Subject: Small crucible for our materials laboratory

We need an open, low-form laboratory crucible for drying, calcining and ashing powders, and for small copper-alloy melts poured by hand. The crucibles are a consumable for our muffle furnaces, and we expect to use 3,000 a year.

It should hold at least 80 ml to the brim and carry a 0.5 kg charge. Holds run for hours at up to 950 °C, and melts reach 1,150 °C for less than an hour, in air or argon. It is lifted out hot into room air. The charge must not pick up metals: aluminium, iron and alkalis together may make up no more than 0.5% of whatever touches it. Between runs we soak the crucible in dilute hydrochloric or nitric acid and rinse it in deionised water.

The space on the furnace shelf is 75 mm across and 50 mm high. Our lids are loose flat discs, 75 mm in diameter, and may show a gap of no more than 0.3 mm at the rim. The crucible also stands on a balance pan, so it must not rock, and empty it should weigh no more than 85 g. Empty, it must tilt 25° before it falls over.

We handle it with tongs, either across the rim or around the body. It must not slip down through them, and it must stand a hard squeeze of 100 N across the rim. Powder must rinse out completely, and a metal cake that has frozen inside must drop out.

The maker is a laboratory-ware works with hot-glass, ceramic, machining, grinding and finishing departments, and outside suppliers of metal ware, powders and stock shapes.

# The design

**What the furnace and the tongs ask**

The loads are small, but they act on a hot and probably brittle vessel. The customer asks for a 0.5 kg charge. Somebody will fill it to the brim, so I size for that. The bowl I arrive at below holds 91 ml, and at 8 g/ml for molten copper alloy that is 0.73 kg, or 7.2 N. On a flat shelf this weight passes through the floor in compression. A melt 41.2 mm deep presses on the floor with only 8,000 × 9.81 × 0.0412 = 3.2 kPa.

Two other cases settle the wall: the 100 N squeeze across the rim, and the temperature difference through the wall when a full crucible comes out at 1,150 °C.

**A material that survives being pulled out hot**

The limit on aluminium rules out alumina and porcelain. Alumina is also poor in thermal shock. At 370 GPa and 8 millionths per kelvin it builds about 3 MPa for each kelvin of restrained difference. Graphite burns in air at ashing temperature, and platinum alloys with a copper melt.

Fused quartz expands 0.55 millionths per kelvin. At about 70 GPa that is 0.04 MPa per kelvin. It bears both cleaning acids and works continuously at 1,050 °C and briefly at 1,300 °C. I choose the opaque grade melted from sand, with 99.8% silica, 2.1 g/cm³ and 20 MPa in tension. Clear quartz would serve chemically, but the closed bubbles of the opaque grade scatter infrared, which evens out the heating and cuts the direct radiant loss from a melt.

**A bowl that stands, pours and lets go**

A straight cylinder uses the space best, but a frozen cake has no taper to release it, and nothing stops the body sliding down through the tongs. A hemisphere releases well. At the full 75 mm width with a 3.8 mm wall, its inside radius is 33.7 mm and it holds 80.2 ml. Flattening the floor and base so that it can stand takes off about 1.3 ml, and it misses the 80 ml.

So I put a nearly upright side above a round belly. The outside is 67 mm across the rim and 45 mm high. The wall leans 2° at the rim and follows a 190 mm arc until it leans 8°. There it runs tangentially into a 42 mm belly arc. It widens all the way up to the rounded rim edges, inside and out, so a cake can drop out and bowed tongs wedge under the belly. The cake also helps itself, because copper alloy shrinks about 30 times as much as silica on cooling.

The inside is 41.2 mm deep with a mean diameter of about 53 mm: π/4 × 53.1² × 41.2 gives 91 ml. A 0.5 kg melt takes about 62 ml and stands roughly 10 mm below the rim, which leaves room to carry it.

A 6 mm heel radius joins the belly to the base and leaves a flat 32 mm across. When the empty body tilts it rolls on that radius, whose centre is 16 mm out and 6 mm up. The centre of gravity is about 21.6 mm up, so the body rights itself up to arctan(16/15.6), or about 45°.

**How thick the wall must be**

I treat the upper 30 mm of the wall as a ring. With 100 N across a mean radius of 31.6 mm, the bending moment under the jaws is 0.318 × 100 × 31.6 = 1,005 N·mm. At 3.8 mm thick the stress is 6 × 1,005 / (30 × 3.8²) = 14 MPa. A 3 mm wall would see about 23 MPa, above the strength of the glass. A 5 mm wall inside the same outline brings the mass to about 92 g, over the limit. I settle on 3.8 mm. If forming leaves a place 0.3 mm thin all round the ring, the stress rises to 16.5 MPa.

Now the hot lift. With the inside held at 1,150 °C by the melt, the outside radiates itself down to about 850 °C, which puts 300 K across the wall. The stress is 70,000 × 0.55×10⁻⁶ × 300 / (2 × 0.83) = 7 MPa, in tension on the outside. The squeeze pulls hardest on the inside, under the jaws, so the two peaks do not add. At the sides, where the squeeze puts about 8 MPa on the outside, the total is about 15 MPa.

The inner arcs share their centres with the outer ones, so the side and belly keep an even 3.8 mm, and the floor matches it. Inside, a 5 mm radius blends the floor into the wall. A 2.2 mm radius would keep the heel exactly even, but it makes a tighter corner for powder. The larger blend thickens the heel to only about 4.05 mm.

**Forming it from tube**

Grinding the bowl from a solid cylinder of 67 × 45 mm, or 159 cm³, would keep 34.5 cm³ and throw away more than three quarters of the glass. Slip casting and sintering suits the shape, but fired sizes scatter by about 1%, or 0.7 mm on the rim, and it needs a silica slip line of its own. Opaque tube worked on a glass lathe against graphite formers holds about 0.3 mm, and 3,000 a year pays for the formers.

I start from bought tube of 60 × 5 mm. Its section is 864 mm², so the finished glass equals about 40 mm of tube, plus grinding stock. One end is closed for the floor and the other flared to the rim. The process asks for an even wall, open curves and no undercut, and the bowl has all three.

Hot work leaves stress, so annealing comes before any wheel touches the glass. The base is then ground flat as the datum, and the rim is ground parallel to it. Both rim edges are rounded to 0.5 mm against chipping, which leaves a flat ring 2.8 mm wide for the lid. The outside is satined with a slack diamond belt that follows the curve. Below the rim edge the inside keeps its fused skin, because grinding would open bubbles that hold powder. Last come an acid wash, a rinse, inspection and a sealed bag.

There is nothing to assemble and no bought part in the product. In use it is set down on its base and the lid is laid on top.

**Check against the request**

- Capacity of 80 ml: met, 91 ml to the brim.
- Charge of 0.5 kg: met on the shelf, where the floor carries it in compression. A brim-full lift by the wall is to be tested.
- Space of 75 × 50 mm: met, 67 × 45 mm.
- Mass of 85 g: met, 34.5 × 2.1 = 72 g.
- Tilt of 25° empty: met, about 45°.
- Lid gap of 0.3 mm and no rocking: to be tested. I ask for both ground faces flat within 0.2 mm. The 75 mm lid covers the whole rim when centred.
- 950 °C for hours and 1,150 °C briefly: met by the rating of the material.
- Lifting out hot: 7 MPa calculated, to be tested with cold tongs, which chill the wall locally.
- Squeeze of 100 N: to be tested empty, missed with a melt inside. The stress is 14 MPa cold and about 15 MPa on a hot lift, against 20 MPa. This is the thinnest margin, and a scratch or chip reduces it. With a melt inside it is too thin, because a crucible that cracks in the tongs spills on whoever carries it. Before release, filled crucibles need tongs that fit the 4 mm free on each side of the rim and hold through a pour without passing the hand's full squeeze to the glass. Still to be worked out are the shape of the jaws, what limits their force on the wall, and how they keep a full crucible from turning or slipping when it is tipped. A cold load comes first in their trial. The model does not include these tongs.
- Metals of 0.5% at most: met, as everything besides silica is 0.2%.
- Air, argon, the two acids and water: met.
- Tongs, cake release and rinsing: the inside widens all the way to the mouth and has no sharp corner, and the outside widens up to the rim edge; to be tested with real charges.
- 3,000 a year: suits lathe forming with fixed formers.

Some weak spots remain. Long holds near or above 1,000 °C slowly turn the surface to cristobalite, faster under fingerprints or alkali, and it can flake or crack on cooling. That ends the crucible's life. A metal lump wedged in cold will burst the wall when it expands, so charges go in loosely. Alkalis, basic fluxes, hydrofluoric acid and hot phosphoric acid must stay out. The first pieces need a look for clear or blistered zones, above all in the closed base, where the glass is worked most.

design.py (build123d, millimetres) builds the pieces and their assembly, and ends with product, the parts list, where each made piece names the folder of its shop programs. Its other words: bodies: what moves as one, the first standing still; order: each copy with the way it comes from, and how far; carries: the load of its use; yearly: how many are made in a year; spec: the ratings, loads, sizes and flows of such a product.

FILE: design.py
"""Low-form crucible of opaque fused quartz, 80 ml, for calcining, ashing and melting."""
from math import cos, radians, sin, sqrt

from build123d import *


RIM_D = 67
HEIGHT = 45
WALL = 3.8
EDGE_R = 0.5  # both edges of the rim, against chipping

DRAFT = 2  # lean of the wall from upright at the rim
SIDE_R = 190  # long arc of the upper wall
BELLY_LEAN = 8  # lean of the wall where the side runs into the belly
BELLY_R = 42
HEEL_R = 6  # leaves a flat base 32 across

FLOOR = WALL  # flat inside and underneath
FLOOR_R = 5  # blend that leaves powder no corner to lodge in


def outward(lean):
    """The wall's normal, as (r, z), where it leans by that angle."""
    return Vector(cos(radians(lean)), -sin(radians(lean)))


SIDE_CENTRE = Vector(RIM_D / 2, HEIGHT) - outward(DRAFT) * SIDE_R
BELLY_CENTRE = SIDE_CENTRE + outward(BELLY_LEAN) * (SIDE_R - BELLY_R)


def on_arc(centre, radius, z):
    """The point (r, z) of an arc of the wall at that height."""
    return Vector(centre.X + sqrt(radius**2 - (z - centre.Y) ** 2), z)


def bowl_section(inset, bottom, top, corner_r):
    """Half section of a solid bowl whose side lies inset from the outer wall."""
    side_r, belly_r = SIDE_R - inset, BELLY_R - inset
    heel = on_arc(BELLY_CENTRE, belly_r, bottom)
    waist = BELLY_CENTRE + outward(BELLY_LEAN) * belly_r
    lip = on_arc(SIDE_CENTRE, side_r, top)
    with BuildSketch(Plane.XZ) as section:
        with BuildLine():
            Polyline(lip, (0, top), (0, bottom), heel)
            RadiusArc(waist, heel, belly_r)
            RadiusArc(lip, waist, side_r)
        make_face()
        fillet(section.vertices().sort_by_distance(heel)[0], corner_r)
    return section.sketch


def make_crucible():
    with BuildPart() as crucible:
        revolve(bowl_section(0, 0, HEIGHT, HEEL_R), Axis.Z)
        revolve(bowl_section(WALL, FLOOR, HEIGHT, FLOOR_R), Axis.Z, mode=Mode.SUBTRACT)
        rim = crucible.faces().sort_by(Axis.Z)[-1]
        fillet(rim.edges(), EDGE_R)
    return crucible.part


if __name__ == "__main__":
    crucible = make_crucible()
    assembly = Compound(children=[
        Location((0, 0, 0)) * crucible,  # Crucible-1
    ])

product = {
    "name": "Opaque fused quartz crucible, low form, 80 ml",
    "yearly": 3000,
    # Base, rim and outside are satin; the whole inside keeps its sealed, glossier fused skin
    "pieces": {"Crucible": {"folder": "crucible", "material": "quartz glass", "finish": "white ceramic"}},
    "bodies": {"crucible": ["Crucible-1"]},
    "order": [{"put": ["Crucible-1"]}],
    "carries": [{"on": ["Crucible-1"], "newtons": 7.2}],  # brim-full of molten copper alloy, 91 ml
    "spec": {
        "size": [RIM_D, RIM_D, HEIGHT],
        "grams": 72,
        # Both are plain ground faces, to no standard; the lid is sold separately.
        "mates": [
            ["Crucible-1", "flat base on a furnace shelf", [0, 0, 0], [0, 0, -1]],
            ["Crucible-1", "flat rim under a loose lid", [0, 0, HEIGHT], [0, 0, 1]],
        ],
        "wetted": ["Crucible-1"],
        "meets": ["air", "argon", "HCl", "HNO3", "deionised water"],
        "range_c": [20, 1050],  # continuous; 1300 briefly
    },
}
